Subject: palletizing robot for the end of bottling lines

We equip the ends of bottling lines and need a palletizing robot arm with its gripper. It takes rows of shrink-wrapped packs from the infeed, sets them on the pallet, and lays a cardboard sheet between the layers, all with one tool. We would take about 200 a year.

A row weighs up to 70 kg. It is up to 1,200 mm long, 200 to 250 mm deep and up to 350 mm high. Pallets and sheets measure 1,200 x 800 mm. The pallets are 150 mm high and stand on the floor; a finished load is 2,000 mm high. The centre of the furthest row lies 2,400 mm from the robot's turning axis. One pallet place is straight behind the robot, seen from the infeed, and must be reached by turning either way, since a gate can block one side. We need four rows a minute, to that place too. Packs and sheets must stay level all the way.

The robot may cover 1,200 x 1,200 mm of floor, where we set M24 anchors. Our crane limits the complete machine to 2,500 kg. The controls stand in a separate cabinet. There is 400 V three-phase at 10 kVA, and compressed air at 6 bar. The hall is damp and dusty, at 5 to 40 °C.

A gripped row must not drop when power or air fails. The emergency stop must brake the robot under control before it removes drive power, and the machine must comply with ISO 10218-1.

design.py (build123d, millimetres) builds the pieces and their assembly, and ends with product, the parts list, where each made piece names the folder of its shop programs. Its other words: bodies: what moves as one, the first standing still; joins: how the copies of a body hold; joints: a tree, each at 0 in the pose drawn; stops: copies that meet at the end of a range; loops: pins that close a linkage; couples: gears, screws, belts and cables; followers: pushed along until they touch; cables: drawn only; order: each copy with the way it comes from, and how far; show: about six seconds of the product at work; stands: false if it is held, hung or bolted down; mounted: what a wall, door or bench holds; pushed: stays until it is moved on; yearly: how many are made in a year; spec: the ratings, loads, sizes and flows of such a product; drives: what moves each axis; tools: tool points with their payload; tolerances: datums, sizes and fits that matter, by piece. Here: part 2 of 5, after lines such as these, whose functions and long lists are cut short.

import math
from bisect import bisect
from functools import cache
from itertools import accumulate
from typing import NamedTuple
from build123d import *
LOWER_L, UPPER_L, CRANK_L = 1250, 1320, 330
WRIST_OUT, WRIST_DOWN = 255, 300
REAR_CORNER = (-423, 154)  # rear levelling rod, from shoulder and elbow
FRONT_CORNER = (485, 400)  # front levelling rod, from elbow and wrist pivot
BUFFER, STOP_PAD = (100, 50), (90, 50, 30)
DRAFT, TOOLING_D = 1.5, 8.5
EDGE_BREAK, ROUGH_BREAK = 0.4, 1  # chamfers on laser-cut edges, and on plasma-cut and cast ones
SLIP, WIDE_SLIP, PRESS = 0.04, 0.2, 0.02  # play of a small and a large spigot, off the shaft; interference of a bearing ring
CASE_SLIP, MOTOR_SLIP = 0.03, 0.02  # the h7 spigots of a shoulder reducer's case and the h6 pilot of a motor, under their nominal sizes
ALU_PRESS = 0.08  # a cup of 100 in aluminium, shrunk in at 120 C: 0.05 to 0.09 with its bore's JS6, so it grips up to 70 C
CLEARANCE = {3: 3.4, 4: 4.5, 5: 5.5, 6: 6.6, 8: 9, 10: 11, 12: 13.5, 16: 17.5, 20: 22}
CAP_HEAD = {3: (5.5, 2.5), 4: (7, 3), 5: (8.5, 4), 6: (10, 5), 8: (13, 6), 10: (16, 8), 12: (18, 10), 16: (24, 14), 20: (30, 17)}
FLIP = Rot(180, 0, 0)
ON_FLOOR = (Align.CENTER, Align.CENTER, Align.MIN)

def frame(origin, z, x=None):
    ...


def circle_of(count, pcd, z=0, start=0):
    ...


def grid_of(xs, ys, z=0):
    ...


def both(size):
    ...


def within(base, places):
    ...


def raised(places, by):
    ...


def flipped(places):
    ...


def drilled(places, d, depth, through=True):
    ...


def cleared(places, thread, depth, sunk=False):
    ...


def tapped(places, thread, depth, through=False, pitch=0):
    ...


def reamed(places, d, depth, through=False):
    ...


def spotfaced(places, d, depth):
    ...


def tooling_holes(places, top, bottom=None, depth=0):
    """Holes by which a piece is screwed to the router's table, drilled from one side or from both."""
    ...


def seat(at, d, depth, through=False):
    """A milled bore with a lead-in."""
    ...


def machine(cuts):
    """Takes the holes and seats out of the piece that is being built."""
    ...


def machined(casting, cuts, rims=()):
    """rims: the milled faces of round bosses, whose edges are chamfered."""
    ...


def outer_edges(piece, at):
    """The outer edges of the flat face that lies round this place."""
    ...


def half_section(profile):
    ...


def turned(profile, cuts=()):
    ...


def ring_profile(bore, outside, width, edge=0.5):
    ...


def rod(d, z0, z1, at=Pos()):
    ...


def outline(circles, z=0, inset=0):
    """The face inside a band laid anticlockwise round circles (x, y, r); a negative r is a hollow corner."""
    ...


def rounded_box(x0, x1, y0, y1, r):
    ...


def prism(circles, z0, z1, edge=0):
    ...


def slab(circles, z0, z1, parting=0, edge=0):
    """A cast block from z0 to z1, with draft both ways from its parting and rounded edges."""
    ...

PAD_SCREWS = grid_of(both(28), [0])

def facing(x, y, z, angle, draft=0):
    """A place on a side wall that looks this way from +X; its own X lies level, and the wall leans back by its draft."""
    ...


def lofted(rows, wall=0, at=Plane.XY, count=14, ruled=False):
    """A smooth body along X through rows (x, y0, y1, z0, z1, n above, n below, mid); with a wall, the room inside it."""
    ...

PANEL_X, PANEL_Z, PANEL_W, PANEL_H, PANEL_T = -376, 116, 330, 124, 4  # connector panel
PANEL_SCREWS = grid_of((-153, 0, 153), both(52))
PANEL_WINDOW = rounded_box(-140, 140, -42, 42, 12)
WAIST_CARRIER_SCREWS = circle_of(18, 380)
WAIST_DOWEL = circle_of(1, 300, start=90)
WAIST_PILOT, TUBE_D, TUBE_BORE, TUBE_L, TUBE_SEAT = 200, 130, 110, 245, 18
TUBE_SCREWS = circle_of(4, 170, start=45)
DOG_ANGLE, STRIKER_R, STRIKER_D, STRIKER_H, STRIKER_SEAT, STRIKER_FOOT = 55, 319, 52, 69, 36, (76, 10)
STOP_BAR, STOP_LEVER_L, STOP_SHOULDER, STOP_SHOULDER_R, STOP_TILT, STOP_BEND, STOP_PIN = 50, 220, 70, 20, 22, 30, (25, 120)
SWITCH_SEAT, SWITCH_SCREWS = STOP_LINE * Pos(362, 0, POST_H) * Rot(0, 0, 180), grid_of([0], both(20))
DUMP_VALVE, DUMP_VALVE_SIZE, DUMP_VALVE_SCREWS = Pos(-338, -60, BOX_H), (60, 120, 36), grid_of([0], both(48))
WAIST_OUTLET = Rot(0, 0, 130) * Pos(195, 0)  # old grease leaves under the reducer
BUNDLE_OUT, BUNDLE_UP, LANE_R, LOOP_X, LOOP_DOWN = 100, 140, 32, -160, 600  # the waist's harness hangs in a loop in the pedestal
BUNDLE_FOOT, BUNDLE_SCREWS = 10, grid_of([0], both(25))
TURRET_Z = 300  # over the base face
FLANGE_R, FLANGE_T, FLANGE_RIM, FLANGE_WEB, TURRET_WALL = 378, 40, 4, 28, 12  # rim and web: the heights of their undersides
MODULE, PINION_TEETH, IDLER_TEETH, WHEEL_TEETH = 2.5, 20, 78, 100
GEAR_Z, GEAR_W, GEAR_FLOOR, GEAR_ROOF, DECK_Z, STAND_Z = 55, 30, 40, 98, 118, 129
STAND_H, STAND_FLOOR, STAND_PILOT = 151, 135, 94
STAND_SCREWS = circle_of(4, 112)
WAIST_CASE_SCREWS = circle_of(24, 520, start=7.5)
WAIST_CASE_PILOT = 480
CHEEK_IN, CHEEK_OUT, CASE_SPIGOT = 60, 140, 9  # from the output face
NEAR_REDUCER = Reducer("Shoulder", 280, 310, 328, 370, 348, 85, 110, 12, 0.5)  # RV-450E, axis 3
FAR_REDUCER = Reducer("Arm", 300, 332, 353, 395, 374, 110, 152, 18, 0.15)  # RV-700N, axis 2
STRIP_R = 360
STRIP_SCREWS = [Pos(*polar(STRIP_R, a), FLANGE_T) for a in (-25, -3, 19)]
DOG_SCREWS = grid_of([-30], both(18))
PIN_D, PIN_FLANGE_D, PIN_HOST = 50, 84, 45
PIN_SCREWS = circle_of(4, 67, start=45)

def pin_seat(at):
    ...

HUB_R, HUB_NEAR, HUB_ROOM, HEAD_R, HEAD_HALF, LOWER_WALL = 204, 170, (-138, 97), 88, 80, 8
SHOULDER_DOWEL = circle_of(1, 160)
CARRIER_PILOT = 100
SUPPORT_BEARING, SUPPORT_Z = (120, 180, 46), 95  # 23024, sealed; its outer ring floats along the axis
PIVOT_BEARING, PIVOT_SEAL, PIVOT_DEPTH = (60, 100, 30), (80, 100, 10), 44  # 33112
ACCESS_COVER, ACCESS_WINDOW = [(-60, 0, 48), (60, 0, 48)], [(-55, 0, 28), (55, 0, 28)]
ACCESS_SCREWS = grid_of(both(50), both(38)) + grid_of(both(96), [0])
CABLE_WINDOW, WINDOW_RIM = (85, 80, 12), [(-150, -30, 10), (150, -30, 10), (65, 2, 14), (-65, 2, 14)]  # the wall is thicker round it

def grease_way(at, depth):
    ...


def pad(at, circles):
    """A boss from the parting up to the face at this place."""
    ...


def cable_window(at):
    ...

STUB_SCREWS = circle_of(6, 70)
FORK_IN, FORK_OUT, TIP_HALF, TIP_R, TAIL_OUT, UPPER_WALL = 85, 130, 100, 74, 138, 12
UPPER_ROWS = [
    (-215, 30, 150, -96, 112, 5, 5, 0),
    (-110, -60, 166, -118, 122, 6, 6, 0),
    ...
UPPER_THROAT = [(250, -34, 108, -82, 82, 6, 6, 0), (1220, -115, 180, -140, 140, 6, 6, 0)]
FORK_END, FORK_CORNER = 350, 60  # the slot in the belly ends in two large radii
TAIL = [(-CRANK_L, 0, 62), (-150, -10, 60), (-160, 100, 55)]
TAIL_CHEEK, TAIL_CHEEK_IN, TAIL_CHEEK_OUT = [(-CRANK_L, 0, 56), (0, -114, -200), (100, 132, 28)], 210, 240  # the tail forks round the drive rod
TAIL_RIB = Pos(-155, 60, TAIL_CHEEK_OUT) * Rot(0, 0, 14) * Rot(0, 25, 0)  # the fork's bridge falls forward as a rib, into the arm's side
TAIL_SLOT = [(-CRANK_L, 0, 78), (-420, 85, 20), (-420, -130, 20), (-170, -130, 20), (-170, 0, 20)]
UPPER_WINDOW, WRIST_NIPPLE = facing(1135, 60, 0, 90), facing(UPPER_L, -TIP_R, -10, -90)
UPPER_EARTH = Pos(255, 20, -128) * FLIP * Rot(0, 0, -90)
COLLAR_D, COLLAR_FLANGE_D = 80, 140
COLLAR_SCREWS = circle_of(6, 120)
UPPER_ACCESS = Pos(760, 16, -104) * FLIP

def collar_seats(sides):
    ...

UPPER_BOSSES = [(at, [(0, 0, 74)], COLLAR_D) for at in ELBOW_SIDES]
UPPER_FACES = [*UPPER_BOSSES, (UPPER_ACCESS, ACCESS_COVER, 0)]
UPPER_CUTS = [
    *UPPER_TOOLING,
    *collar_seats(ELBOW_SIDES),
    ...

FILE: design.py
def tail_cheek():
    """The fork's outer cheek with its bridge and rib, which lead the drive rod's offset pull past the elbow."""
    with BuildPart() as outer:
        add(slab(TAIL_CHEEK, 0, TAIL_CHEEK_OUT))
        split(bisect_by=Plane(TAIL_RIB), keep=Keep.BOTTOM)
        fillet(outer.edges().sort_by_distance(TAIL_RIB.position)[0], 60)
        crest = [edge for face in outer.faces() if face.normal_at().Z > 0.5 for edge in face.edges()]
        fillet([edge for edge in crest if crest.count(edge) == 1], 8)
    return outer.part


@cache
def upper_arm_skin():
    with BuildPart() as skin:
        add(lofted(UPPER_ROWS, count=20))
        add(slab(TAIL, 0, TAIL_OUT, edge=8))
        add([tail_cheek(), pad(UPPER_EARTH, [(0, 0, 14)])])
        add(slab([(UPPER_L, 0, TIP_R)], -TIP_HALF, TIP_HALF, edge=5))
        add([pad(at, circles) for at, circles, _ in UPPER_FACES])
    return skin.part


@cache
def upper_arm_room():
    with BuildPart() as room:
        add(lofted(UPPER_ROWS[2:], UPPER_WALL))
        add(lofted(UPPER_THROAT, count=2, ruled=True), mode=Mode.INTERSECT)
        add(Pos(UPPER_WINDOW.position) * FLIP * slab(WINDOW_RIM, -90, 90), mode=Mode.SUBTRACT)
    return room.part


@cache
def upper_arm_ports():
    return [
        slab([(-420, -130, 30), (260, -130, 30), (260, 84, 30), (-150, 112, 30), (-420, 90, 30)], -FORK_IN, FORK_IN, edge=10),  # the fork
        slab(rounded_box(150, FORK_END, -155, 100, FORK_CORNER + 10), -FORK_IN, FORK_IN, edge=FORK_CORNER),
        cable_window(UPPER_WINDOW),
        slab([(UPPER_L, 0, 44)], -TIP_HALF - 40, TIP_HALF + 40),
        slab([(UPPER_ACCESS.position.X + x, UPPER_ACCESS.position.Y, r) for x, _, r in ACCESS_WINDOW], -140, -50, -50),
    ]


def tail_slot():
    return prism([(x, y, r - 6) for x, y, r in TAIL_SLOT], TAIL_OUT, TAIL_CHEEK_IN, 12)


def make_upper_arm():
    with BuildPart() as arm:
        add(upper_arm_skin())
        add([upper_arm_room(), tail_slot(), *upper_arm_ports()], mode=Mode.SUBTRACT)
    return machined(arm.part, UPPER_CUTS, UPPER_BOSSES)


# ---------------------------------------------------------------- Rods (parted at Z = 0) and triangle
EYE_W, EYE_R, EYE_GAP, EYE_MOUTH = 54, 56, 3, 4
ROD_BEARING, ROD_SEAL = (40, 68, 19), (50, 62, 7)  # 32008
EYE_DEPTH = 2 * ROD_BEARING[2] + EYE_MOUTH
CAP_SCREWS = circle_of(4, 84, start=45)
# EN-GJS-500-7. With the arms 160 degrees apart the rod pulls 42 kN, which is about 80 MPa all along its bow.
DRIVE_ROD_OUTLINE = [(0, 0, 46), (322, -119, -245), (470, -1385, -1500), (LOWER_L, 0, 46), (690, -372, 600), (320, 0, 245)]
REAR_ROD_OUTLINE = [(0, 0, 28), (420, -375, -400), (LOWER_L, 0, 28), (420, -315, 400)]
FRONT_ROD_OUTLINE = [(0, 0, 32), (UPPER_L, 0, 32)]
EYE_UP, EYE_DOWN = Pos(0, 0, EYE_W / 2), Pos(0, 0, -EYE_W / 2) * FLIP
DRIVE_ROD_EYES = [EYE_DOWN, Pos(LOWER_L, 0) * EYE_UP]
REAR_ROD_EYES = [EYE_UP, Pos(LOWER_L, 0) * EYE_DOWN]
FRONT_ROD_EYES = [EYE_UP, Pos(UPPER_L, 0) * EYE_UP]


def eye_nipple(eye):
    """On the rim, between seal and bearings."""
    x, _, z = (eye * Pos(0, 0, -EYE_DEPTH - 2)).position
    return facing(x, 0, z, 90) * Rot(0, 35 if x else -80, 0) * Pos(0, 0, EYE_R)


def eye_cuts(eyes):
    return [cut for at in eyes for cut in (*seat(at, ROD_BEARING[1] - PRESS, EYE_DEPTH),
                                           *seat(at * Pos(0, 0, -EYE_W) * FLIP, ROD_SEAL[1], EYE_W - EYE_DEPTH, True),
                                           *tapped(within(at, CAP_SCREWS), 6, 14), *grease_way(eye_nipple(at), EYE_R - 29))]


def eye_faces(length):
    return [(Pos(x, 0) * side, [(0, 0, EYE_R - 0.5)], ROD_SEAL[1]) for x in (0, length) for side in (EYE_UP, EYE_DOWN)]


def rod_tooling(length):
    return tooling_holes(grid_of((80, length - 80), [0]), EYE_W / 2, depth=EYE_W)


def rod_casting(circles, length, thickness):
    with BuildPart() as link:
        add(slab(circles, -thickness / 2, thickness / 2, edge=6))
        add([slab([(x, 0, EYE_R)], -EYE_W / 2, EYE_W / 2) for x in (0, length)])
    return link.part


DRIVE_ROD, REAR_ROD, FRONT_ROD = (DRIVE_ROD_OUTLINE, LOWER_L, 45), (REAR_ROD_OUTLINE, LOWER_L, 24), (FRONT_ROD_OUTLINE, UPPER_L, 22)


def make_drive_rod():
    return machined(rod_casting(*DRIVE_ROD), eye_cuts(DRIVE_ROD_EYES) + rod_tooling(LOWER_L), eye_faces(LOWER_L))


def make_rear_rod():
    return machined(rod_casting(*REAR_ROD), eye_cuts(REAR_ROD_EYES) + rod_tooling(LOWER_L), eye_faces(LOWER_L))


def make_front_rod():
    return machined(rod_casting(*FRONT_ROD), eye_cuts(FRONT_ROD_EYES) + rod_tooling(UPPER_L), eye_faces(UPPER_L))


TRIANGLE_Z, EAR_IN, EAR_OUT = -164, -130, -175
# The hub's cups stand back to back on a shoulder, with their load centres 70 apart, against the front rod's offset pull
HUB_BACK_Z, HUB_SHOULDER, HUB_DEPTH = TRIANGLE_Z + 10, 24, PIVOT_BEARING[2] + 6
HUB_FACE_Z = HUB_BACK_Z - PIVOT_DEPTH - HUB_SHOULDER - HUB_DEPTH
TRIANGLE_HUB, HUB_BACK = Pos(0, 0, HUB_FACE_Z) * FLIP, Pos(0, 0, HUB_BACK_Z)
TRIANGLE_PINS = [Pos(*REAR_CORNER, EAR_IN), Pos(*FRONT_CORNER, EAR_OUT) * FLIP]
HUB_CAP_SCREWS, HUB_NIPPLE = circle_of(6, 132), facing(0, -85, HUB_BACK_Z - PIVOT_DEPTH - HUB_SHOULDER / 2, -90)
TRIANGLE_FACES = [(TRIANGLE_HUB, [(0, 0, 75.6)], PIVOT_BEARING[1]), *((at, [(0, 0, r)], PIN_D) for at, r in zip(TRIANGLE_PINS, (51.1, 51.7)))]
TRIANGLE_TOOLING = tooling_holes([Pos(-330, 135), Pos(130, 30), Pos(440, 300)], TRIANGLE_Z + 10, depth=18)
TRIANGLE_CUTS = [
    *TRIANGLE_TOOLING,
    *seat(TRIANGLE_HUB, PIVOT_BEARING[1] - ALU_PRESS, HUB_DEPTH),
    *seat(HUB_BACK, PIVOT_BEARING[1] - ALU_PRESS, PIVOT_DEPTH),
    *grease_way(HUB_NIPPLE * Pos(0, 0, 1), 44),
    *pin_seat(TRIANGLE_PINS[0]),
    *pin_seat(TRIANGLE_PINS[1]),
    *tapped(within(TRIANGLE_HUB, HUB_CAP_SCREWS), 8, 22),
]


@cache
def triangle_casting():
    with BuildPart() as triangle:
        add(slab([(0, 0, 88), (535, 250, 90), (*FRONT_CORNER, 60), (*REAR_CORNER, 58)], TRIANGLE_Z - 8, TRIANGLE_Z + 10, TRIANGLE_Z, 4))
        window = [(30, 135, 25), (190, 250, 18), (-230, 140, 18)]
        add([slab(window, TRIANGLE_Z, TRIANGLE_Z + 20, TRIANGLE_Z + 20), slab(window, TRIANGLE_Z - 20, TRIANGLE_Z, TRIANGLE_Z - 20)],
            mode=Mode.SUBTRACT)
        fillet([edge for face in triangle.faces().filter_by(Plane.XY) for edge in face.inner_wires().edges()], 3)
        add(slab([(0, 0, 78)], HUB_FACE_Z, TRIANGLE_Z, TRIANGLE_Z))
        add(slab([(0, -72, 14.2)], HUB_NIPPLE.position.Z - 14, TRIANGLE_Z, TRIANGLE_Z, 3))  # boss of the nipple
        add(slab([(0, 0, 44)], HUB_FACE_Z - 10, HUB_BACK_Z + 10, HUB_NIPPLE.position.Z + 20), mode=Mode.SUBTRACT)
        add([slab([(*corner, 52)], EAR_OUT, EAR_IN, TRIANGLE_Z) for corner in (REAR_CORNER, FRONT_CORNER)])
        fillet([edge for at in flipped(raised(TRIANGLE_PINS, -PIN_HOST)) for edge in outer_edges(triangle, at)], 2)
    return triangle.part


def make_triangle():
    return machined(triangle_casting(), TRIANGLE_CUTS, TRIANGLE_FACES)


# ---------------------------------------------------------------- Wrist housing (X forward, Y up from its pivot, Z toward the near side)
WRIST_HALF, WRIST_WALL, WRIST_FLOOR, WRIST_BROW = 146, 14, -85, 500
WRIST_OUTLINE = [(0, 0, 82), (112, -71, 12), (395, -71, 12), (435, 12, -28), (490, 138, 12), (490, 182, 12), (170, 70, 64)]  # at the parting
WRIST_POCKET = [(128, -50, 12), (380, -50, 12), (435, 18, -43), (472, 141, 12), (472, 500, 12), (128, 500, 12)]
WRIST_SLOT = [(-120, -120, 12), (86, -120, 12), (106, 10, -8), (150, 30, 12), (150, 200, 12), (-120, 200, 12)]
WRIST_SIDES = [Pos(0, 0, WRIST_HALF + 4), Pos(0, 0, -WRIST_HALF - 4) * FLIP]
WRIST_PIN = TRIANGLE_PINS[1]
WRIST_AXIS = frame((WRIST_OUT, WRIST_FLOOR, 0), (0, 1, 0), (1, 0, 0))
ADAPTER_D, ADAPTER_H, ADAPTER_PILOT = 290, 130, 200
ADAPTER_SCREWS = circle_of(8, 268, start=22.5)
BROW_SLOPE = outline(WRIST_OUTLINE).edges().filter_by(GeomType.LINE).sort_by_distance((455, 80, 0))[0]
SOCKET_PLATE = frame(BROW_SLOPE @ 0.55, (BROW_SLOPE % 0.5).cross(Vector(0, 0, 1)), (0, 0, -1)) * Pos(0, 0, 1)
SOCKET_PLATE_OUTLINE, SOCKET_PLATE_SCREWS = rounded_box(-124, 124, -46, 46, 8), grid_of(both(112), both(36))
WRIST_CLAMP, WRIST_FLOOR_T = frame((WRIST_OUT - 121, -57, 104), (0, 1, 0), (1, 0, 0.5)), 26
WRIST_BOSSES = [*((at, [(0, 0, 73)], COLLAR_D) for at in WRIST_SIDES), (WRIST_PIN, [(0, 0, 50)], PIN_D)]
WRIST_FACES = [*WRIST_BOSSES, (WRIST_AXIS * FLIP, [(0, 0, 142)], ADAPTER_PILOT)]
SIDE_TOOLING = tooling_holes(grid_of((180, 350), (-25, 40)), WRIST_HALF, -WRIST_HALF, WRIST_WALL)
FLOOR_TOOLING = tooling_holes(within(WRIST_AXIS * FLIP, grid_of(both(121), both(104)) + grid_of(both(104), both(121))), 0, depth=28)
WRIST_CUTS = [
    *SIDE_TOOLING,
    *FLOOR_TOOLING,
    *collar_seats(WRIST_SIDES),
    *pin_seat(WRIST_PIN),
    *seat(WRIST_AXIS * FLIP, ADAPTER_PILOT, 27, True),
    *tapped(within(WRIST_AXIS, flipped(ADAPTER_SCREWS)), 10, 22),
    *tapped(within(SOCKET_PLATE, SOCKET_PLATE_SCREWS), 6, 11),
]


@cache
def wrist_casting():
    with BuildPart() as housing:
        add(slab(WRIST_OUTLINE, -WRIST_HALF, WRIST_HALF, edge=3))
        add(slab(WRIST_POCKET, *both(WRIST_HALF - WRIST_WALL), edge=6), mode=Mode.SUBTRACT)
        add(slab(WRIST_SLOT, *both(TIP_HALF + 5), edge=5), mode=Mode.SUBTRACT)
        add(slab([(*FRONT_CORNER, 56), (190, 80, 30), (466, 160, 30)], -WRIST_HALF - 2, EAR_IN, EAR_IN - 6, 3))  # the ear
        add(WRIST_PIN * slab([(0, 0, 51)], -PIN_HOST + 7, 0, -PIN_HOST + 7))
        brow = [(-126, 170, 10), (132, 170, 10), (132, 322, 10), (80, 318, 10)]
        add(frame((WRIST_BROW - 16, 0, 0), (1, 0, 0), (0, 0, -1)) * prism(brow, 0, 15, 3))
        for z, y in ((35, 205), (-85, 205)):  # pads for a valve bracket
            add(frame((WRIST_BROW - 8, y, z), (1, 0, 0), (0, 1, 0)) * prism([(-24, 0, 14), (24, 0, 14)], 0, 16, 2))
        add([at * slab([(0, 0, 73.5)], -20, 0, -20) for at in WRIST_SIDES])
        add([rod(284, 0, 20, WRIST_AXIS), rod(20, -WRIST_FLOOR_T, 0, WRIST_CLAMP), SOCKET_PLATE * prism(SOCKET_PLATE_OUTLINE, -8, 0)])
        add(SOCKET_PLATE * prism(rounded_box(-98, 98, -30, 30, 10), -30, 5), mode=Mode.SUBTRACT)
    return housing.part


def make_wrist_housing():
    return machined(wrist_casting(), WRIST_CUTS, WRIST_BOSSES)


# ---------------------------------------------------------------- Standard parts
@cache
def make_screw(standard, thread, length):
    r, (head, key) = thread / 2, CAP_HEAD[thread]
    heads = {
        "ISO4762": [(r, 0), (head / 2, 0), (head / 2, thread, thread / 10), (0, thread)],
        "ISO10642": [(r, -0.62 * thread), (1.12 * thread, 0), (0, 0)],
        "ISO7380": [(r, 0), (0.875 * thread, 0), (0.8 * thread, 0.22 * thread), (0.38 * thread, 0.55 * thread), (0, 0.55 * thread)],
        "ISO4026": [(r, 0), (0, 0)],
    }
    key *= {"ISO4762": 1, "ISO4026": 0.6}.get(standard, 0.75)
    with BuildPart() as screw:
        revolve(half_section([(0, -length), (r, -length, 0.5), *heads[standard]]), Axis.Z)
        with BuildSketch(Plane.XY.offset(heads[standard][-1][1])):
            RegularPolygon(key / 2, 6, major_radius=False)
        extrude(amount=-0.38 * thread, mode=Mode.SUBTRACT)
    return screw.part


def make_dowel(d, length):
    return turned([(0, 0), (d / 2, 0, d / 10), (d / 2, length, d / 10), (0, length)])


def make_locator(d, length, tight):
    """The second pin of a pair: its shank is ground oversize, its head a slip fit and relieved along X, the line to the first."""
    shank, head = (d + tight) / 2, (d - 0.04) / 2
    with BuildPart() as pin:
        add(turned([(0, 0), (shank, 0, d / 10), (shank, length / 2), (head, length / 2), (head, length, d / 10), (0, length)]))
        with Locations(grid_of(both(0.65 * d), [0], length / 2)):
            Box(d, d, length, align=ON_FLOOR, mode=Mode.SUBTRACT)
    return pin.part


def make_shim(bore, outside):
    return make_ring(bore + 0.2, outside - 0.2, SHIM_T)


def make_ring(bore, outside, width):
    return turned([corner[:2] for corner in ring_profile(bore, outside, width)])


def raceway(r, z0, z1):
    step = (z1 - z0) / 4
    return [(r, z0), (r, z0 + step), (r + step / 2, z0 + 2 * step), (r, z1 - step), (r, z1)]


def make_inner_ring(bore, outside, width):
    return turned([(bore / 2, 0, 1), *raceway((3 * bore + 2 * outside) / 10, 0, width), (bore / 2, width, 1)])


def make_outer_ring(bore, outside, width):
    return turned([(outside / 2, 0), (outside / 2, width), *raceway((3 * bore + 2 * outside) / 10 + 0.04, 0, width)[::-1]])


def make_lip_seal(shaft, outside, width):
    r, out = shaft / 2, outside / 2
    return turned([(r + 1, 0), (out, 0), (out, width), (out - 2, width), (out - 2, 2), (r + 2.5, 2), (r + 1.5, width - 1), (r - 0.1, width - 2)])


def make_o_ring(bore, cord):
    with BuildPart() as ring:
        Torus((bore + cord) / 2, cord / 2)
    return ring.part


def make_hex_fitting(thread, length, flats, nose, bore=0):
    """A grease nipple, plug, coupler or socket: thread below z = 0, hexagon and nose (across, high) above."""
    with BuildPart() as fitting:
        with BuildSketch():
            RegularPolygon(flats / 2, 6, major_radius=False)
        extrude(amount=6)
        add([rod(thread, -length, 0), rod(nose[0], 6, 6 + nose[1])])
        if bore:
            Hole(bore / 2)
    return fitting.part


def make_thin_nut(thread, _pitch, flats):
    with BuildPart() as nut:
        with BuildSketch():
            RegularPolygon(flats / 2, 6, major_radius=False)
            Circle(thread / 2, mode=Mode.SUBTRACT)
        extrude(amount=4)
    return nut.part


def sawn_bar(length, width, height):
    """Along X, with both ends chamfered all round."""
    with BuildPart() as bar:
        Box(length, width, height, align=ON_FLOOR)
        chamfer(bar.faces().filter_by(Plane.YZ).edges(), EDGE_BREAK)
    return bar.part


def make_block(length, width, height, cuts, edge=2):
    with BuildPart() as block:
        Box(length, width, height, align=ON_FLOOR)
        if edge:
            chamfer(block.edges().filter_by(Axis.Z), edge)
        machine(cuts)
    return block.part


def plate(circles, thickness, holes=(), cuts=(), windows=(), edge=0):
    """A laser-cut plate: its outline, round holes (place, d), holes that are drilled afterwards, windows, and the chamfer round its outline."""
    with BuildPart() as sheet:
        add(prism(circles, 0, thickness))
        if edge:
            chamfer(sheet.faces().filter_by(Plane.XY).edges(), edge)
        if holes or windows:
            add([rod(d, 0, thickness, at) for at, d in holes] + [prism(window, 0, thickness) for window in windows], mode=Mode.SUBTRACT)
        if cuts:
            machine(cuts)
    return sheet.part


def holes_for(places, thread):
    return [(at, CLEARANCE[thread]) for at in places]


# ---------------------------------------------------------------- Servomotors (flange on z = 0, shaft down)
class Motor(NamedTuple):
    square: int
    stator: int
    pilot: float
    pcd: int
    thread: int
    shaft: int
    shaft_l: int
    key: tuple
    brake: int
    encoder: int
    plug: tuple
    fittings: tuple

    @property
    def screws(self):
        return circle_of(4, self.pcd, start=45)

    @property
    def key_at(self):
        return frame((self.shaft / 2 + 3 - self.key[2], 0, -self.shaft_l / 2 - 4), (1, 0, 0), (0, 0, 1))

    @property
    def power_socket(self):
        return frame((0, -self.square / 2, self.brake / 2), (0, -1, 0))

    @property
    def encoder_socket(self):
        return frame((0, -0.37 * self.square - 3, self.encoder / 2), (0, -1, 0))


MOTOR_FLANGE_T, POWER_PLUG, LARGE_PLUG, ENCODER_PLUG = 14, (28, 36, 70), (40, 48, 85), (17, 22, 45)
MAIN_MOTOR = Motor(155, 170, 130, 165, 10, 32, 58, (40, 10, 8), 45, 50, POWER_PLUG, ("Motor key", "Motor O-ring", "Power plug"))
CRANK_MOTOR = Motor(180, 165, 114.3, 200, 12, 42, 79, (56, 12, 8), 50, 50, LARGE_PLUG, ("Large motor key", "Large motor O-ring", "Large power plug"))
LONG_MOTOR = CRANK_MOTOR._replace(stator=205)
WRIST_MOTOR = Motor(130, 135, 110, 145, 8, 24, 50, (32, 8, 7), 42, 40, POWER_PLUG, ("Wrist motor key", "Wrist motor O-ring", "Power plug"))
KEYWAY_DEPTH = 3.3  # DIN 6885


def motor_section(motor, notched=True):
    with BuildSketch() as section:
        RectangleRounded(motor.square, motor.square, 12)
        if notched:
            with GridLocations(motor.square, motor.square, 2, 2):
                notch = motor.square - motor.pcd / math.sqrt(2) + 2.4 * motor.thread
                RectangleRounded(notch, notch, motor.thread, mode=Mode.SUBTRACT)
    return section.sketch


def make_stator(motor):
    with BuildPart() as stator:
        extrude(motor_section(motor, False), MOTOR_FLANGE_T)
        extrude(motor_section(motor), motor.stator)
        add(rod(motor.pilot - MOTOR_SLIP, -5, 0))
        add([rod(motor.shaft + 3.08, -5, motor.stator), rod(0.55 * motor.square + 1.5, 22, motor.stator - 16)], mode=Mode.SUBTRACT)
        machine(cleared(raised(motor.screws, MOTOR_FLANGE_T), motor.thread, MOTOR_FLANGE_T))
    return stator.part


def rotor_cuts(motor):
    return tapped([Pos(0, 0, -motor.shaft_l) * FLIP], motor.thread, 26)


def make_key(motor, under=0):
    with BuildPart() as key:
        with BuildSketch():
            SlotOverall(motor.key[0] - under, motor.key[1] - under)
        extrude(amount=motor.key[2])
    return key.part


def make_rotor(motor):
    with BuildPart() as rotor:
        add(rod(motor.shaft - 0.02, -motor.shaft_l, 0))
        add(rod(motor.shaft + 3, 0, motor.stator + motor.brake - 2))
        add(rod(0.55 * motor.square, 22.1, motor.stator - 16.1))
        add(rod(12, 0, motor.stator + motor.brake + 20))
        add(motor.key_at * make_key(motor, PRESS), mode=Mode.SUBTRACT)
        machine(rotor_cuts(motor))
    return rotor.part


def make_brake(motor):
    with BuildPart() as brake:
        extrude(motor_section(motor), motor.brake)
        chamfer(brake.edges().group_by(Axis.Z)[-1], 3)
        add(rod(motor.plug[0], -5, 14, motor.power_socket))
        add(rod(motor.shaft + 3.4, 0, motor.brake), mode=Mode.SUBTRACT)
    return brake.part


def make_encoder(motor):
    with BuildPart() as encoder:
        Cylinder(0.37 * motor.square, motor.encoder, align=ON_FLOOR)
        fillet(encoder.edges().sort_by(Axis.Z)[-1], 6)
        add([rod(ENCODER_PLUG[1], -10, 0, motor.encoder_socket), rod(ENCODER_PLUG[0], 0, 14, motor.encoder_socket)])
        add(rod(12.4, 0, 22), mode=Mode.SUBTRACT)
    return encoder.part


def make_plug(thread, d, length):
    return turned([(thread / 2, 0), (d / 2, 0, 1), (d / 2, 22, 1), (d / 2 - 2, 22), (d / 2 - 2, length, 3), (0, length), (0, 16), (thread / 2, 16)])


# ---------------------------------------------------------------- Cycloidal reducers (output face on z = 0)
WAIST_CARRIER_CUTS = [*tapped(flipped(WAIST_CARRIER_SCREWS), 16, 30), *drilled(flipped(WAIST_DOWEL), 10.4, 14),
                      *spotfaced([WAIST_OUTLET * FLIP], 18, 2.4), *drilled([WAIST_OUTLET * FLIP], 8, 118)]
WAIST_CASE_CUTS = spotfaced(flipped(raised(WAIST_CASE_SCREWS, 12)), 20, 18) + cleared(raised(WAIST_CASE_SCREWS, 100), 12, 70)
SUN_D, SUN_TOP, WAIST_BORE, WAIST_OUTPUT_SEAL = 180, 160, 138, (440, 480, 20)
WAIST_GAP, O_RING_LEAD = 12, (1.6, 5)  # between base and case; the lead-in of the carrier's bore, 18 degrees
SUN_SCREWS = circle_of(6, 160)
SUN_CUTS = tapped(raised(SUN_SCREWS, SUN_TOP), 8, 18)
WRIST_OUTPUT_Z, WRIST_CASE_D, WRIST_PILOT = -170, 182, 50
WRIST_CASE_SCREWS, WRIST_CARRIER_SCREWS = circle_of(12, 226), circle_of(8, 100, start=22.5)
WRIST_DOWEL, WRIST_SEAL, OUTPUT_SEAL_W = circle_of(1, 100), (140, 170, 15), 15
WRIST_CARRIER_CUTS = tapped(flipped(WRIST_CARRIER_SCREWS), 12, 22) + drilled(flipped(WRIST_DOWEL), 10.04, 14)


def make_waist_carrier():
    pilot, bore, journal = (WAIST_PILOT - WIDE_SLIP) / 2, WAIST_BORE / 2, WAIST_OUTPUT_SEAL[0] / 2
    return turned([(bore, O_RING_LEAD[1] - 7), (bore + O_RING_LEAD[0], -7), (pilot, -7, 1), (pilot, 0), (journal, 0, 1), *raceway(journal, 34, 118)[1:],
                   (SUN_D / 2 + 0.04, 118), *raceway(SUN_D / 2 + 0.04, 60, 100)[::-1], (bore, 60)], WAIST_CARRIER_CUTS)


def make_waist_case():
    pilot, (journal, outside, width) = (WAIST_CASE_PILOT - WIDE_SLIP) / 2, WAIST_OUTPUT_SEAL
    groove = [(pilot, 107), (pilot - 3.1, 107), (pilot - 3.1, 112.5), (pilot, 112.5)]
    seal_seat = [(journal / 2 + 0.04, WAIST_GAP + width), (outside / 2, WAIST_GAP + width), (outside / 2, WAIST_GAP, 1)]
    return turned([*seal_seat, (280, WAIST_GAP, 2), (280, 100, 2), (pilot, 100), *groove, (pilot, 118, 1), *raceway(journal / 2 + 0.04, 34, 118)[:0:-1]],
                  WAIST_CASE_CUTS)


def make_waist_seal():
    """It keeps dust off the output seal. Its thin lip stands 15 high when free, and is bent down 3 by the case."""
    lip = [(278, 8), (256, 8), (275, WAIST_GAP - 1), (274.5, WAIST_GAP + 0.3), (250, 9)]
    return turned([(WAIST_OUTPUT_SEAL[0] / 2 - 1, 0), (278, 0), *lip, (WAIST_OUTPUT_SEAL[0] / 2 - 1, 9)])


def make_waist_sun():
    return turned([(WAIST_BORE / 2, 61), (SUN_D / 2, 61), *raceway(SUN_D / 2, 60, 100)[1:], (SUN_D / 2, SUN_TOP, 1), (WAIST_BORE / 2, SUN_TOP)],
                  SUN_CUTS)


def make_shoulder_carrier(reducer):
    pilot, top, screws = (CARRIER_PILOT - SLIP) / 2, reducer.length, raised(reducer.carrier_screws, reducer.length)
    groove = [(125.75, 0), (125.75, 3.1), (131.25, 3.1), (131.25, 0)]
    return turned([(0, -8), (pilot, -8, 1), (pilot, 0), *groove, *raceway(reducer.carrier / 2, 0, top), (34, top), (34, top - 60), (18, top - 60),
                   (18, 4), (0, 4)], spotfaced(screws, 26, 25) + cleared(screws, 16, top) + drilled(flipped(SHOULDER_DOWEL), 10.4, 14))


def make_shoulder_case(reducer):
    bore, body, flange, top = reducer.carrier / 2 + 0.04, (reducer.case - CASE_SLIP) / 2, reducer.flange / 2 - 0.5, reducer.top
    groove = [(body, top + 2.5), (body - 2.3, top + 2.5), (body - 2.3, top + 6.5), (body, top + 6.5)]
    seal_seat = [(bore, 6 + OUTPUT_SEAL_W), (reducer.seal / 2, 6 + OUTPUT_SEAL_W), (reducer.seal / 2, 6)]
    return turned([*seal_seat, (body, 6, 1), (body, reducer.ledge), (flange, reducer.ledge, 1), (flange, top), (body, top), *groove,
                   (body, reducer.length, 1), *raceway(bore, 0, reducer.length)[:0:-1]],
                  cleared(raised(reducer.case_screws, top), 12, top - reducer.ledge))


def make_wrist_carrier():
    pilot, groove = (WRIST_PILOT - SLIP) / 2, [(29, 0), (29, 2.4), (33, 2.4), (33, 0)]
    return turned([(4, -6), (pilot, -6, 1), (pilot, 0), *groove, *raceway(WRIST_SEAL[0] / 2, 0, 92), (12, 92), (12, 10), (4, 10)], WRIST_CARRIER_CUTS)


def make_wrist_case():
    bore, body = WRIST_SEAL[0] / 2 + 0.04, (WRIST_CASE_D - SLIP) / 2
    groove = [(body, 72), (body - 2.4, 72), (body - 2.4, 76), (body, 76)]
    seal_seat = [(bore, 4 + WRIST_SEAL[2]), (WRIST_SEAL[1] / 2, 4 + WRIST_SEAL[2]), (WRIST_SEAL[1] / 2, 4)]
    return turned([*seal_seat, (body, 4, 1), (body, 40), (122, 40), (122, 60, 1), (body, 60), *groove, (body, 92, 1), *raceway(bore, 0, 92)[:0:-1]],
                  cleared(raised(WRIST_CASE_SCREWS, 60), 10, 20))


def keyway(motor, z0, z1):
    return Solid.make_box(motor.shaft / 2 + KEYWAY_DEPTH, motor.key[1], z1 - z0, Plane((0, -motor.key[1] / 2, z0)))


def make_input_gear(motor, stem, length):
    """In its motor's coordinates."""
    hub, bore, floor = motor.shaft / 2 + 8, CLEARANCE[motor.thread] / 2, -motor.shaft_l
    with BuildPart() as gear:
        revolve(half_section([(bore, -length), (stem / 2, -length, 1), (stem / 2, floor - 12), (hub, floor - 12), (hub, -8),
                              (motor.shaft / 2, -8, 0.5), (motor.shaft / 2, floor), (bore, floor)]), Axis.Z)
        add(keyway(motor, floor, -8), mode=Mode.SUBTRACT)
    return gear.part


# ---------------------------------------------------------------- Waist gear train, motor mounts and tool flange
BACKLASH = 0.12
IDLER_BEARING, PINION_BEARING, TUBE_SEAL = (25, 52, 15), (50, 80, 16), (TUBE_D, 160, 12)
PINION_L = STAND_Z + STAND_H - 8 - GEAR_Z
PINION_SEAT, PINION_NECK, KEYWAY_L = 52, 21, 47


def tip_radius(teeth):
    return MODULE * (teeth + 2) / 2


WHEEL_PROFILE = [(SUN_D / 2 + 0.02, 0, 0.5), (tip_radius(WHEEL_TEETH), 0, 1), (tip_radius(WHEEL_TEETH), GEAR_W, 1),
                 (WAIST_BORE / 2, GEAR_W, 0.5), (WAIST_BORE / 2, 5), (SUN_D / 2 + 0.02, 5)]
WHEEL_CUTS = cleared(raised(SUN_SCREWS, GEAR_W), 8, GEAR_W - 5)
IDLER_BORE_R, PINION_SEAT_R = (IDLER_BEARING[1] - PRESS) / 2, (PINION_BEARING[0] + PRESS) / 2
IDLER_PROFILE = [(IDLER_BORE_R, 0, 0.5), (tip_radius(IDLER_TEETH), 0, 1), (tip_radius(IDLER_TEETH), GEAR_W + 3, 1), (22, GEAR_W + 3), (22, GEAR_W),
                 (IDLER_BORE_R, GEAR_W)]

PINION_PROFILE = [(0, 0), (tip_radius(PINION_TEETH), 0, 1), (tip_radius(PINION_TEETH), GEAR_W), (PINION_NECK, GEAR_W), (PINION_NECK, PINION_SEAT - 3),
                  (27, PINION_SEAT - 3),
                  (27, PINION_SEAT), (PINION_SEAT_R, PINION_SEAT), (PINION_SEAT_R, PINION_SEAT + 20), (24.5, PINION_SEAT + 22), (24.5, PINION_L, 1),
                  (16, PINION_L, 0.5), (16, PINION_L - 56), (0, PINION_L - 56)]
PINION_SET_SCREW = frame((24.5, 0, PINION_L - 25), (1, 0, 0))
KEYWAY_RUN_OUT = frame((24.5, 0, PINION_L - KEYWAY_L - 2), (1, 0, 0))  # a cross hole, into which the slotting tool sheds its chip
PINION_CUTS = drilled([KEYWAY_RUN_OUT], 12, 12) + tapped([PINION_SET_SCREW], 6, 5.2, True)
IDLER_SHAFT_PROFILE = [(5.5, 0), (16, 0, 0.5), (16, 8), (12.495, 8), (12.495, 77, 1), (5.5, 77)]
IDLER_SPACER_PROFILE = ring_profile(25.2, 33, GEAR_ROOF + 2 - GEAR_Z - GEAR_W)
TUBE_COLLAR_R, TUBE_COLLAR_H = WAIST_BORE / 2 - 0.25, 31
TUBE_GROOVE_R, TUBE_GROOVE = WAIST_BORE / 2 - 3.9, (19, 25.6)  # for a cord of 5: squeezed by 22%, filled to 76%
TUBE_PROFILE = [(TUBE_BORE / 2, 0, 2), ((WAIST_PILOT - WIDE_SLIP) / 2, 0, 1), ((WAIST_PILOT - WIDE_SLIP) / 2, 10), (TUBE_COLLAR_R, 10),
                (TUBE_COLLAR_R, TUBE_GROOVE[0]), *((TUBE_GROOVE_R, z) for z in TUBE_GROOVE), (TUBE_COLLAR_R, TUBE_GROOVE[1]),
                (TUBE_COLLAR_R, TUBE_COLLAR_H), (TUBE_D / 2, TUBE_COLLAR_H + 10), (TUBE_D / 2, TUBE_L, 2), (TUBE_BORE / 2, TUBE_L, 2)]
TUBE_CUTS = cleared(raised(TUBE_SCREWS, 10), 6, 10, True)


def motor_bore(motor, top):
    """The motor's pilot bore with the recess of its O-ring, from the top down."""
    return [(motor.pilot / 2 + 4, top), (motor.pilot / 2 + 4, top - 2.4), (motor.pilot / 2, top - 2.4, 0.3)]


STAND_PROFILE = [(41, -3.6), (44.8, -3.6), (44.8, -5), ((STAND_PILOT - SLIP) / 2, -5, 1), ((STAND_PILOT - SLIP) / 2, 0), (70, 0, 1),
                 (70, STAND_H - 50), (92, STAND_H - 24), (92, STAND_H, 1), *motor_bore(MAIN_MOTOR, STAND_H), (65, STAND_FLOOR), (41, STAND_FLOOR)]
STAND_CUTS = cleared(raised(STAND_SCREWS, STAND_FLOOR), 10, STAND_FLOOR) + tapped(raised(MAIN_MOTOR.screws, STAND_H), 10, 18)
MOTOR_FLANGE_H, MOTOR_FLANGE_RIM = 45, 20
FLANGE_NIPPLES = grid_of([0], both(136), 30)


def motor_flange_profile(reducer):
    rim, bore = reducer.flange / 2 - 0.5, reducer.case / 2
    return [(bore, 0, 1), (rim, 0, 1), (rim, MOTOR_FLANGE_RIM, 1), (bore - 4, MOTOR_FLANGE_RIM), (bore - 8, 30, 0.5), (124, 30), (120, MOTOR_FLANGE_H, 0.5),
            *motor_bore(CRANK_MOTOR, MOTOR_FLANGE_H), (CRANK_MOTOR.pilot / 2, 18), (bore - 16, 18), (bore - 12, CASE_SPIGOT + 1), (bore, CASE_SPIGOT + 1)]


def motor_flange_cuts(reducer):
    return [*cleared(raised(reducer.case_screws, MOTOR_FLANGE_RIM), 12, MOTOR_FLANGE_RIM),
            *tapped(raised(CRANK_MOTOR.screws, MOTOR_FLANGE_H), 12, 19), *tapped(FLANGE_NIPPLES, 10, 12, True)]


ADAPTER_TOP = 10
ADAPTER_PROFILE = [(123, -ADAPTER_H, 1), (ADAPTER_D / 2, -ADAPTER_H, 2), (ADAPTER_D / 2, 0, 2), ((ADAPTER_PILOT - WIDE_SLIP) / 2, 0),
                   ((ADAPTER_PILOT - WIDE_SLIP) / 2, ADAPTER_TOP, 1),
                   *motor_bore(WRIST_MOTOR, ADAPTER_TOP), (55, -70), (WRIST_CASE_D / 2, -70), (WRIST_CASE_D / 2, -110, 1), (123, -110)]
ADAPTER_NIPPLES = [Pos(0, 86, ADAPTER_TOP)]
TORQUE_PIN = Pos(-134, 0, -ADAPTER_H) * FLIP  # keeps the rotary union's outer ring from turning
ADAPTER_ZERO = facing(-ADAPTER_D / 2, 0, -85, 180)  # a forked gauge joins it to the hole in the tool flange's rim
ADAPTER_CUTS = [*cleared(ADAPTER_SCREWS, 10, ADAPTER_H), *tapped(flipped(raised(WRIST_CASE_SCREWS, -110)), 10, 22),
                *tapped(raised(WRIST_MOTOR.screws, ADAPTER_TOP), 8, 18), *tapped(ADAPTER_NIPPLES, 10, 12), *drilled(ADAPTER_NIPPLES, 8, 80),
                *reamed([TORQUE_PIN, ADAPTER_ZERO], 10, 15)]
TOOL_FLANGE_D, TOOL_FLANGE_H = 180, 45
TOOL_SCREWS, TOOL_DOWELS = circle_of(8, 150), within(Rot(0, 0, 22.5), circle_of(2, 150))
TOOL_FLANGE_PROFILE = [(0, 0), (TOOL_FLANGE_D / 2, 0, 1), (TOOL_FLANGE_D / 2, TOOL_FLANGE_H, 1), (WRIST_PILOT / 2, TOOL_FLANGE_H, 1),
                       (WRIST_PILOT / 2, TOOL_FLANGE_H - 12), (0, TOOL_FLANGE_H - 12)]
FLANGE_DRAIN = Pos(0, 0, 14) * FLIP  # at the lowest point of the wrist's grease room
TOOL_FLANGE_CUTS = [*spotfaced(flipped(WRIST_CARRIER_SCREWS), 20, 14), *cleared(flipped(WRIST_CARRIER_SCREWS), 12, TOOL_FLANGE_H),
                    *tapped(flipped(TOOL_SCREWS), 10, 22.5), *reamed(flipped(TOOL_DOWELS), 10, 12), *reamed(flipped(WRIST_DOWEL), 10, TOOL_FLANGE_H, True),
                    *spotfaced([FLIP], 26, 14)]
FLANGE_ZERO = facing(0, TOOL_FLANGE_D / 2, 34, 90)
FLANGE_PORTS = tapped([FLANGE_DRAIN], 10, TOOL_FLANGE_H - 26, True) + reamed([FLANGE_ZERO], 10, 15)


def tooth_gaps(teeth):
    """The gaps between involute teeth of 20 degrees; a tooth stands on +X."""
    pitch = MODULE * teeth / 2
    base, root, tip = pitch * math.cos(math.radians(20)), pitch - 1.25 * MODULE, pitch + MODULE + 0.6

    def involute(r):
        angle = math.acos(min(base / r, 1))
        return math.degrees(math.tan(angle) - angle)

    start = max(base, root)
    half = 90 / teeth + math.degrees(BACKLASH / 2 / pitch) - involute(pitch)
    with BuildSketch() as gaps:
        with BuildLine():
            for way in (1, -1):
                ThreePointArc([polar(r, way * (half + involute(r))) for r in (start, (start + tip) / 2, tip)])
            Line([polar(tip, way * (half + involute(tip))) for way in (1, -1)])
            floor = [(start, 1), (root, 1), (root, -1), (start, -1)] if root < start else [(root, 1), (root, -1)]
            Polyline([polar(r, way * (half + involute(r))) for r, way in floor])
        gap = make_face(mode=Mode.PRIVATE)
        with PolarLocations(0, teeth, 180 / teeth):
            add(gap)
    return gaps.sketch


def make_gear(profile, teeth, width, cuts=()):
    with BuildPart() as gear:
        add(turned(profile, cuts))
        extrude(tooth_gaps(teeth), width, (0, 0, 1), mode=Mode.SUBTRACT)
    return gear.part


def make_centre_wheel():
    return make_gear(WHEEL_PROFILE, WHEEL_TEETH, GEAR_W, WHEEL_CUTS)


def make_idler():
    return make_gear(IDLER_PROFILE, IDLER_TEETH, GEAR_W + 3)


def make_pinion():
    with BuildPart() as pinion:
        add(make_gear(PINION_PROFILE, PINION_TEETH, GEAR_W, PINION_CUTS))
        add(keyway(MAIN_MOTOR, PINION_L - KEYWAY_L, PINION_L), mode=Mode.SUBTRACT)
    return pinion.part


def make_idler_shaft():
    return turned(IDLER_SHAFT_PROFILE)


def make_idler_spacer():
    return turned(IDLER_SPACER_PROFILE)


def make_cable_tube():
    return turned(TUBE_PROFILE, TUBE_CUTS)


def make_motor_stand():
    return turned(STAND_PROFILE, STAND_CUTS)


def make_motor_flange():
    return turned(motor_flange_profile(NEAR_REDUCER), motor_flange_cuts(NEAR_REDUCER))


def make_long_motor_flange():
    return turned(motor_flange_profile(FAR_REDUCER), motor_flange_cuts(FAR_REDUCER))


def make_wrist_adapter():
    return turned(ADAPTER_PROFILE, ADAPTER_CUTS)


def make_tool_flange():
    return turned(TOOL_FLANGE_PROFILE, TOOL_FLANGE_CUTS + FLANGE_PORTS)


# ---------------------------------------------------------------- Passive pivots
# Shoulders, keepers and shims keep to the catalogue's abutments, clear of the cages: 46 and 60 on a 32008, 67 and 85 on a 33112.
# Face-to-face pairs are set by a shim under the cap, back-to-back pairs by grinding their spacer to the measured length.
SHIM_T, ROD_SHIM = 1, (60, 68)
ROD_ABUTMENT, PIVOT_ABUTMENT = 23, 33.5
COLLAR_T, BUSH_PROUD, NUT_END, SHAFT_R = 12, 2, 16, PIVOT_BEARING[0] / 2 - 0.01
SHAFT_THREAD, RELIEF_R = (60, 2), 28.4
SHAFT_HEAD, SHAFT_SOCKET = 8, (19, 18)  # an ISO 2936 hexagon key of 19 holds the shaft while its nut is turned
SHAFT_CUTS = drilled([Pos(0, 0, -SHAFT_HEAD) * FLIP], SHAFT_SOCKET[0] + 0.5, SHAFT_SOCKET[1] + 6, False)
SOCKET_FLATS = SHAFT_SOCKET[0] + 0.1
COLLAR_L = FORK_OUT - HEAD_HALF + PIVOT_DEPTH - PIVOT_BEARING[2]
ELBOW_GRIP, WRIST_GRIP = FORK_OUT + BUSH_PROUD - HUB_FACE_Z - 6, 2 * (WRIST_HALF + 4) + COLLAR_T + BUSH_PROUD


def shaft_profile(grip, head=37):
    """Head under z = 0; the end is threaded M60 x 2 for a DIN 981 locknut."""
    return [(0, -SHAFT_HEAD), (head, -SHAFT_HEAD, 1), (head, 0), (SHAFT_R, 0), (SHAFT_R, grip - 7), (RELIEF_R, grip - 7), (RELIEF_R, grip - 2),
            (SHAFT_R, grip - 2), (SHAFT_R, grip + NUT_END, 2.5), (0, grip + NUT_END)]


def spacer_profile(length):
    """Its belly lies in the link's cored hole, near enough to the axis for the shaft's lead-in to pick it up."""
    return [(30.1, 0, 0.5), (PIVOT_ABUTMENT, 0), (PIVOT_ABUTMENT, 6), (41.5, 14), (41.5, length - 14), (PIVOT_ABUTMENT, length - 6),
            (PIVOT_ABUTMENT, length), (30.1, length, 0.5)]


ELBOW_SHAFT_PROFILE, WRIST_SHAFT_PROFILE = shaft_profile(ELBOW_GRIP), shaft_profile(WRIST_GRIP)
# The collar locates the link in its fork; the bush slides in the other cheek, so the nut clamps the cones and doesn't spring the fork.
BUSH_PROFILE = [(30, -COLLAR_L, 1), (COLLAR_D / 2 - 0.025, -COLLAR_L, 2.5), (COLLAR_D / 2 - 0.025, BUSH_PROUD, 0.5), (30, BUSH_PROUD, 1)]
COLLAR_PROFILE = [(30, -COLLAR_L, 0.5), (COLLAR_D / 2 - 0.01, -COLLAR_L, 2.5), (COLLAR_D / 2 - 0.01, 0), (COLLAR_FLANGE_D / 2, 0, 0.5),
                  (COLLAR_FLANGE_D / 2, COLLAR_T, 0.5), (30, COLLAR_T, 1)]
COLLAR_CUTS = cleared(raised(COLLAR_SCREWS, COLLAR_T), 8, COLLAR_T)
PIVOT_COVER_PROFILE = [(44, 0, 0.5), (COLLAR_FLANGE_D / 2, 0, 0.5), (COLLAR_FLANGE_D / 2, 8, 1), (49, 8), (49, 23, 3), (0, 23), (0, 19), (44, 19)]
PIVOT_COVER_CUTS = cleared(raised(COLLAR_SCREWS, 8), 8, 8)
HUB_CAP_PROFILE = [(43, -4), (49.9, -4, 0.5), (49.9, 0), (75, 0, 0.5), (75, 10, 1), (0, 10), (0, 5), (43, 5)]
HUB_CAP_CUTS = cleared(raised(HUB_CAP_SCREWS, 10), 8, 10)
ELBOW_SPACER_PROFILE, WRIST_SPACER_PROFILE = spacer_profile(2 * (HEAD_HALF - PIVOT_DEPTH)), spacer_profile(2 * (TIP_HALF - PIVOT_DEPTH))
HUB_SPACER_L = PIVOT_DEPTH - PIVOT_BEARING[2] - HUB_BACK_Z - FORK_OUT - COLLAR_T
HUB_SPACER_PROFILE = [(30, 0, 1), (COLLAR_D / 2 - 0.01, 0, 1), (COLLAR_D / 2 - 0.01, HUB_SPACER_L, 2.5), (30, HUB_SPACER_L, 0.5)]
CONE_SPACER_PROFILE = ring_profile(60.2, 2 * PIVOT_ABUTMENT + 1, HUB_SHOULDER)
PIN_SHOULDER = PIN_HOST + EYE_GAP + EYE_W - EYE_DEPTH
PIN_END, TAIL_BUSH_L = PIN_SHOULDER + 2 * ROD_BEARING[2] - 0.5, 50
TAIL_PIN_END = PIN_END + TAIL_BUSH_L


def pin_profile(end):
    return [(0, -end), (20, -end, 1), (20, -PIN_SHOULDER, 0.8), (ROD_ABUTMENT, -PIN_SHOULDER), (PIN_D / 2 - 0.01, 5 - PIN_SHOULDER),
            (PIN_D / 2 - 0.01, 0), (PIN_FLANGE_D / 2, 0), (PIN_FLANGE_D / 2, 8, 0.5), (0, 8)]


def pin_cuts(end):
    return cleared(raised(PIN_SCREWS, 8), 6, 8, True) + tapped([Pos(0, 0, -end) * FLIP], 10, 20)


TAIL_BUSH_PROFILE = [(20.01, 0, 0.5), (ROD_ABUTMENT, 0), (PIN_D / 2 - 0.01, 5), (PIN_D / 2 - 0.01, TAIL_BUSH_L, 0.5), (20.01, TAIL_BUSH_L, 0.5)]
KEEPER_PROFILE = [(0, 0), (ROD_ABUTMENT, 0, 0.5), (ROD_ABUTMENT, 9, 0.5), (0, 9)]
KEEPER_CUTS = cleared([Pos(0, 0, 9)], 10, 9, True)
CAP_RIM = [(31, SHIM_T - EYE_MOUTH), (33.95, SHIM_T - EYE_MOUTH, 0.5), (33.95, 0), (52, 0, 0.5), (52, 5, 1), (35, 5)]
ROD_CAP_PROFILE = [*CAP_RIM, (35, 11, 2), (0, 11), (0, 8), (31, 8)]
SEAL_CAP_PROFILE = [*CAP_RIM, (35, 9, 1), (31, 9, 0.5)]
ROD_CAP_CUTS = cleared(raised(CAP_SCREWS, 5), 6, 5)
STUB_Z, STUB_L, STUB_R = SUPPORT_Z - 1, 62, SUPPORT_BEARING[0] / 2 + PRESS
STUB_SEAT, STUB_SUNK = SUPPORT_BEARING[2] + 1, 24
STUB_PROFILE = [(0, 0), (STUB_R, 0, 1), (STUB_R, STUB_SEAT), (69.98, STUB_SEAT), (69.98, STUB_L, 1), (0, STUB_L)]
STUB_CUTS = spotfaced(flipped(STUB_SCREWS), 18, STUB_SUNK) + cleared(flipped(STUB_SCREWS), 10, STUB_L)


def pivot_shaft(profile):
    with BuildPart() as shaft:
        add(turned(profile, SHAFT_CUTS))
        with BuildSketch(Plane.XY.offset(-SHAFT_HEAD)):
            RegularPolygon(SOCKET_FLATS / 2, 6, major_radius=False)
        extrude(amount=SHAFT_SOCKET[1], mode=Mode.SUBTRACT)
    return shaft.part


def make_elbow_shaft():
    return pivot_shaft(ELBOW_SHAFT_PROFILE)


def make_wrist_shaft():
    return pivot_shaft(WRIST_SHAFT_PROFILE)


def make_pivot_collar():
    return turned(COLLAR_PROFILE, COLLAR_CUTS)


def make_pivot_cover():
    return turned(PIVOT_COVER_PROFILE, PIVOT_COVER_CUTS)


def make_hub_cap():
    return turned(HUB_CAP_PROFILE, HUB_CAP_CUTS)


def make_elbow_spacer():
    return turned(ELBOW_SPACER_PROFILE)


def make_wrist_spacer():
    return turned(WRIST_SPACER_PROFILE)


def make_hub_spacer():
    return turned(HUB_SPACER_PROFILE)


def make_cone_spacer():
    return turned(CONE_SPACER_PROFILE)


def make_rod_pin():
    return turned(pin_profile(PIN_END), pin_cuts(PIN_END))


def make_tail_pin():
    return turned(pin_profile(TAIL_PIN_END), pin_cuts(TAIL_PIN_END))


def make_tail_bush():
    return turned(TAIL_BUSH_PROFILE)


def make_seal_cap():
    return turned(SEAL_CAP_PROFILE, ROD_CAP_CUTS)


def make_pivot_bush():
    return turned(BUSH_PROFILE)


def make_keeper():
    return turned(KEEPER_PROFILE, KEEPER_CUTS)


def make_rod_cap():
    return turned(ROD_CAP_PROFILE, ROD_CAP_CUTS)


def make_crank_stub():
    return turned(STUB_PROFILE, STUB_CUTS)


def make_locknut():
    with BuildPart() as nut:
        revolve(half_section([(30, 0), (40, 0), (40, 11, 2), (30, 11)]), Axis.Z)
        with PolarLocations(40, 4):
            Box(6, 7, 11, align=ON_FLOOR, mode=Mode.SUBTRACT)
    return nut.part


# ---------------------------------------------------------------- Covers, panels and small fittings
GASKET_T, LID_T, STRIP_T, DOG_SIZE, PAD_BACK = 2, 3, 10, (110, 60, 25), 6
STRIP_CUTS = cleared(raised(STRIP_SCREWS, STRIP_T - FLANGE_T), 8, STRIP_T, True)
BRACKET_T, SWITCH_HOLE, SWITCH_GAP = 8, Pos(-78, 0), 4  # the dog comes over the switch at both ends of the waist's range
SWITCH_FACE = TURRET_Z + FLANGE_T - SWITCH_GAP - SWITCH_SEAT.position.Z
THIN_NUTS = {"Gland nut": (12, 1.5, 15), "Coupler nut": (16, 1, 19), "Switch nut": (18, 1, 24), "Socket nut": (24, 1, 30)}  # thread, pitch, flats
HARNESS_UP, GROMMET, TUBE_GROMMET = 112, (40, 52.6, 24), (94, TUBE_BORE + 0.6, 24)
LANES = circle_of(10, 2 * LANE_R, start=18)
STRIKER_PROFILE = [(11, 0, 0.5), ((STRIKER_FOOT[0] - SLIP) / 2, 0, 1), ((STRIKER_FOOT[0] - SLIP) / 2, STRIKER_FOOT[1] + 4), (STRIKER_D / 2, 38),
                   (STRIKER_D / 2, STRIKER_H, 2), (16, STRIKER_H, 0.5), (16, STRIKER_SEAT), (11, STRIKER_SEAT)]
STOP_LEVER_CUTS = spotfaced([Pos(0, 0, STOP_BAR / 2)], STOP_PIN[0] + 0.5, STOP_BAR + 1)
PANEL_OUTLINE = rounded_box(-PANEL_W / 2, PANEL_W / 2, -PANEL_H / 2, PANEL_H / 2, 8)
PANEL_SOCKETS, SOCKET_SPANS = [Pos(-68, 16), Pos(36, 0) * Rot(0, 0, 90)], (130, 83)  # Han 24 B for power, Han 10 B for signals
SOCKET_SCREWS = [at * screw for at, span in zip(PANEL_SOCKETS, SOCKET_SPANS) for screw in grid_of(both(span / 2), both(16))]
AIR_INLET, GLAND, BATTERY, BOARD = Pos(-36, -27), Pos(-4, -27), Pos(-96, -27), Pos(100, 0)
BATTERY_SCREWS, BOARD_SIZE, BOARD_SCREWS = grid_of(both(32), [0]), (64, 64, 1.6), grid_of(both(27), both(27))
BOARD_CORNER, BOARD_PLUGS = 2, {"J1": (-14, 18), "J2": (-14, -18)}
PANEL_WINDOWS = [rounded_box(-124.5, -11.5, -1.5, 33.5, 3), rounded_box(18.5, 53.5, -33, 33, 3)]
PANEL_CUTS = [*tapped(raised(SOCKET_SCREWS + within(BATTERY, BATTERY_SCREWS), PANEL_T), 4, PANEL_T, True),
              *tapped(raised(within(BOARD, BOARD_SCREWS), PANEL_T), 3, PANEL_T, True)]
TOOL_SOCKETS, AIR_COUPLERS = grid_of((-72, -24), [0]), grid_of((24, 72), [0])  # the outer one of each is a spare
DOG_CUTS = cleared(raised(DOG_SCREWS, DOG_SIZE[2]), 8, DOG_SIZE[2])
HARNESS_CLAMP_CUTS = tapped([FLIP], 8, 16)


def make_connector_panel():
    return plate(PANEL_OUTLINE, PANEL_T, [*holes_for(PANEL_SCREWS, 6), (AIR_INLET, 16.5), (GLAND, 12.5)], PANEL_CUTS, PANEL_WINDOWS, EDGE_BREAK)


def make_panel_gasket():
    return plate(PANEL_OUTLINE, GASKET_T, holes_for(PANEL_SCREWS, 6), windows=[PANEL_WINDOW])


def make_socket_plate():
    fittings = [(at, 24.5) for at in TOOL_SOCKETS] + [(at, 16.5) for at in AIR_COUPLERS]
    return plate(SOCKET_PLATE_OUTLINE, LID_T, holes_for(SOCKET_PLATE_SCREWS, 6) + fittings)


def make_access_cover():
    return plate(ACCESS_COVER, LID_T, holes_for(ACCESS_SCREWS, 6) + holes_for([Pos()], 8))


def make_zero_strip():
    """Its notch stands over the base's when axis 1 is at zero."""
    with BuildPart() as strip:
        with BuildSketch():
            with BuildLine(mode=Mode.PRIVATE):
                middle = CenterArc((0, 0), STRIP_R, -28, 50)
            SlotArc(middle, 28)
            with Locations((STRIP_R + 15, 0)):
                Circle(4, mode=Mode.SUBTRACT)
        extrude(amount=STRIP_T)
        machine(STRIP_CUTS)
    return strip.part


def make_switch_bracket():
    return plate([(SWITCH_HOLE.position.X, 0, 20), (0, -20, 12), (0, 20, 12)], BRACKET_T, [(SWITCH_HOLE, 18.5), *holes_for(SWITCH_SCREWS, 6)])


def make_waist_switch():
    return turned([(0, -80), (9, -80, 0.5), (9, 0, 0.5), (0, 0)])


def make_earth_lug():
    with BuildPart() as lug:
        add([make_ring(8.4, 16, 1.5), Solid.make_box(3, 6, 5, Plane((-10.5, -3, 0))), rod(7, 9, 26, frame((0, 0, 6.5), (-1, 0, 0)))])
    return lug.part


def make_harness_clamp():
    across = frame((0, 0, HARNESS_UP), (1, 0, 0), (0, 0, 1))
    with BuildPart() as holder:
        add([rod(12, 0, HARNESS_UP - 27), across * prism([(x, 0, 10) for x in both(20)], -10, 10)])
        add(across * prism([(x, 0, 6) for x in both(20)], -10, 10), mode=Mode.SUBTRACT)
        machine(HARNESS_CLAMP_CUTS)
    return holder.part


def make_waist_dog():
    return make_block(*DOG_SIZE, DOG_CUTS, 0)


def make_buffer():
    d, height = BUFFER
    return turned([(0, -20), (6, -20), (6, 0), (d / 2, 0), (d / 2 - 2, height, 3), (0, height)])


def make_stop_pad():
    top = raised(PAD_SCREWS, STOP_PAD[2])
    return make_block(*STOP_PAD, spotfaced(top, 15, STOP_PAD[2] - PAD_BACK) + cleared(top, 8, STOP_PAD[2]))


def make_striker():
    return turned(STRIKER_PROFILE)


def make_stop_lever():
    with BuildPart() as lever:
        with Locations((-STOP_BAR / 2, 0)):
            Box(STOP_LEVER_L + STOP_BAR / 2, STOP_BAR, STOP_BAR, align=(Align.MIN, Align.CENTER, Align.CENTER))
        machine(STOP_LEVER_CUTS)
    return lever.part


def make_bundle_clamp():
    with BuildPart() as holder:
        add(plate([(0, at.position.Y, 10.5) for at in BUNDLE_SCREWS], BUNDLE_FOOT, holes_for(BUNDLE_SCREWS, 8)))
        add([rod(20, 0, BUNDLE_UP), prism([(0, 0, 12), (BUNDLE_OUT, 0, 52)], BUNDLE_UP - 10, BUNDLE_UP + 10)])
        add([rod(18, 0, 2 * BUNDLE_UP, Pos(BUNDLE_OUT, 0) * at) for at in LANES], mode=Mode.SUBTRACT)
    return holder.part


def make_edge_guard():
    length, width, corner = CABLE_WINDOW
    with BuildPart() as guard:
        with BuildSketch():
            RectangleRounded(length, width + 0.6, corner)
            RectangleRounded(length - 14, width - 12, corner - 6, mode=Mode.SUBTRACT)
        extrude(amount=14, both=True)
        fillet(guard.faces().filter_by(Plane.XY).edges(), 2.5)
    return guard.part


def make_hole_plug():
    return turned([(0, -8), (TOOLING_D / 2 + 0.15, -8, 1), (TOOLING_D / 2 + 0.15, 0), (0, 0)])


def make_dump_valve():
    return make_block(*DUMP_VALVE_SIZE, cleared(raised(DUMP_VALVE_SCREWS, DUMP_VALVE_SIZE[2]), 6, DUMP_VALVE_SIZE[2]))
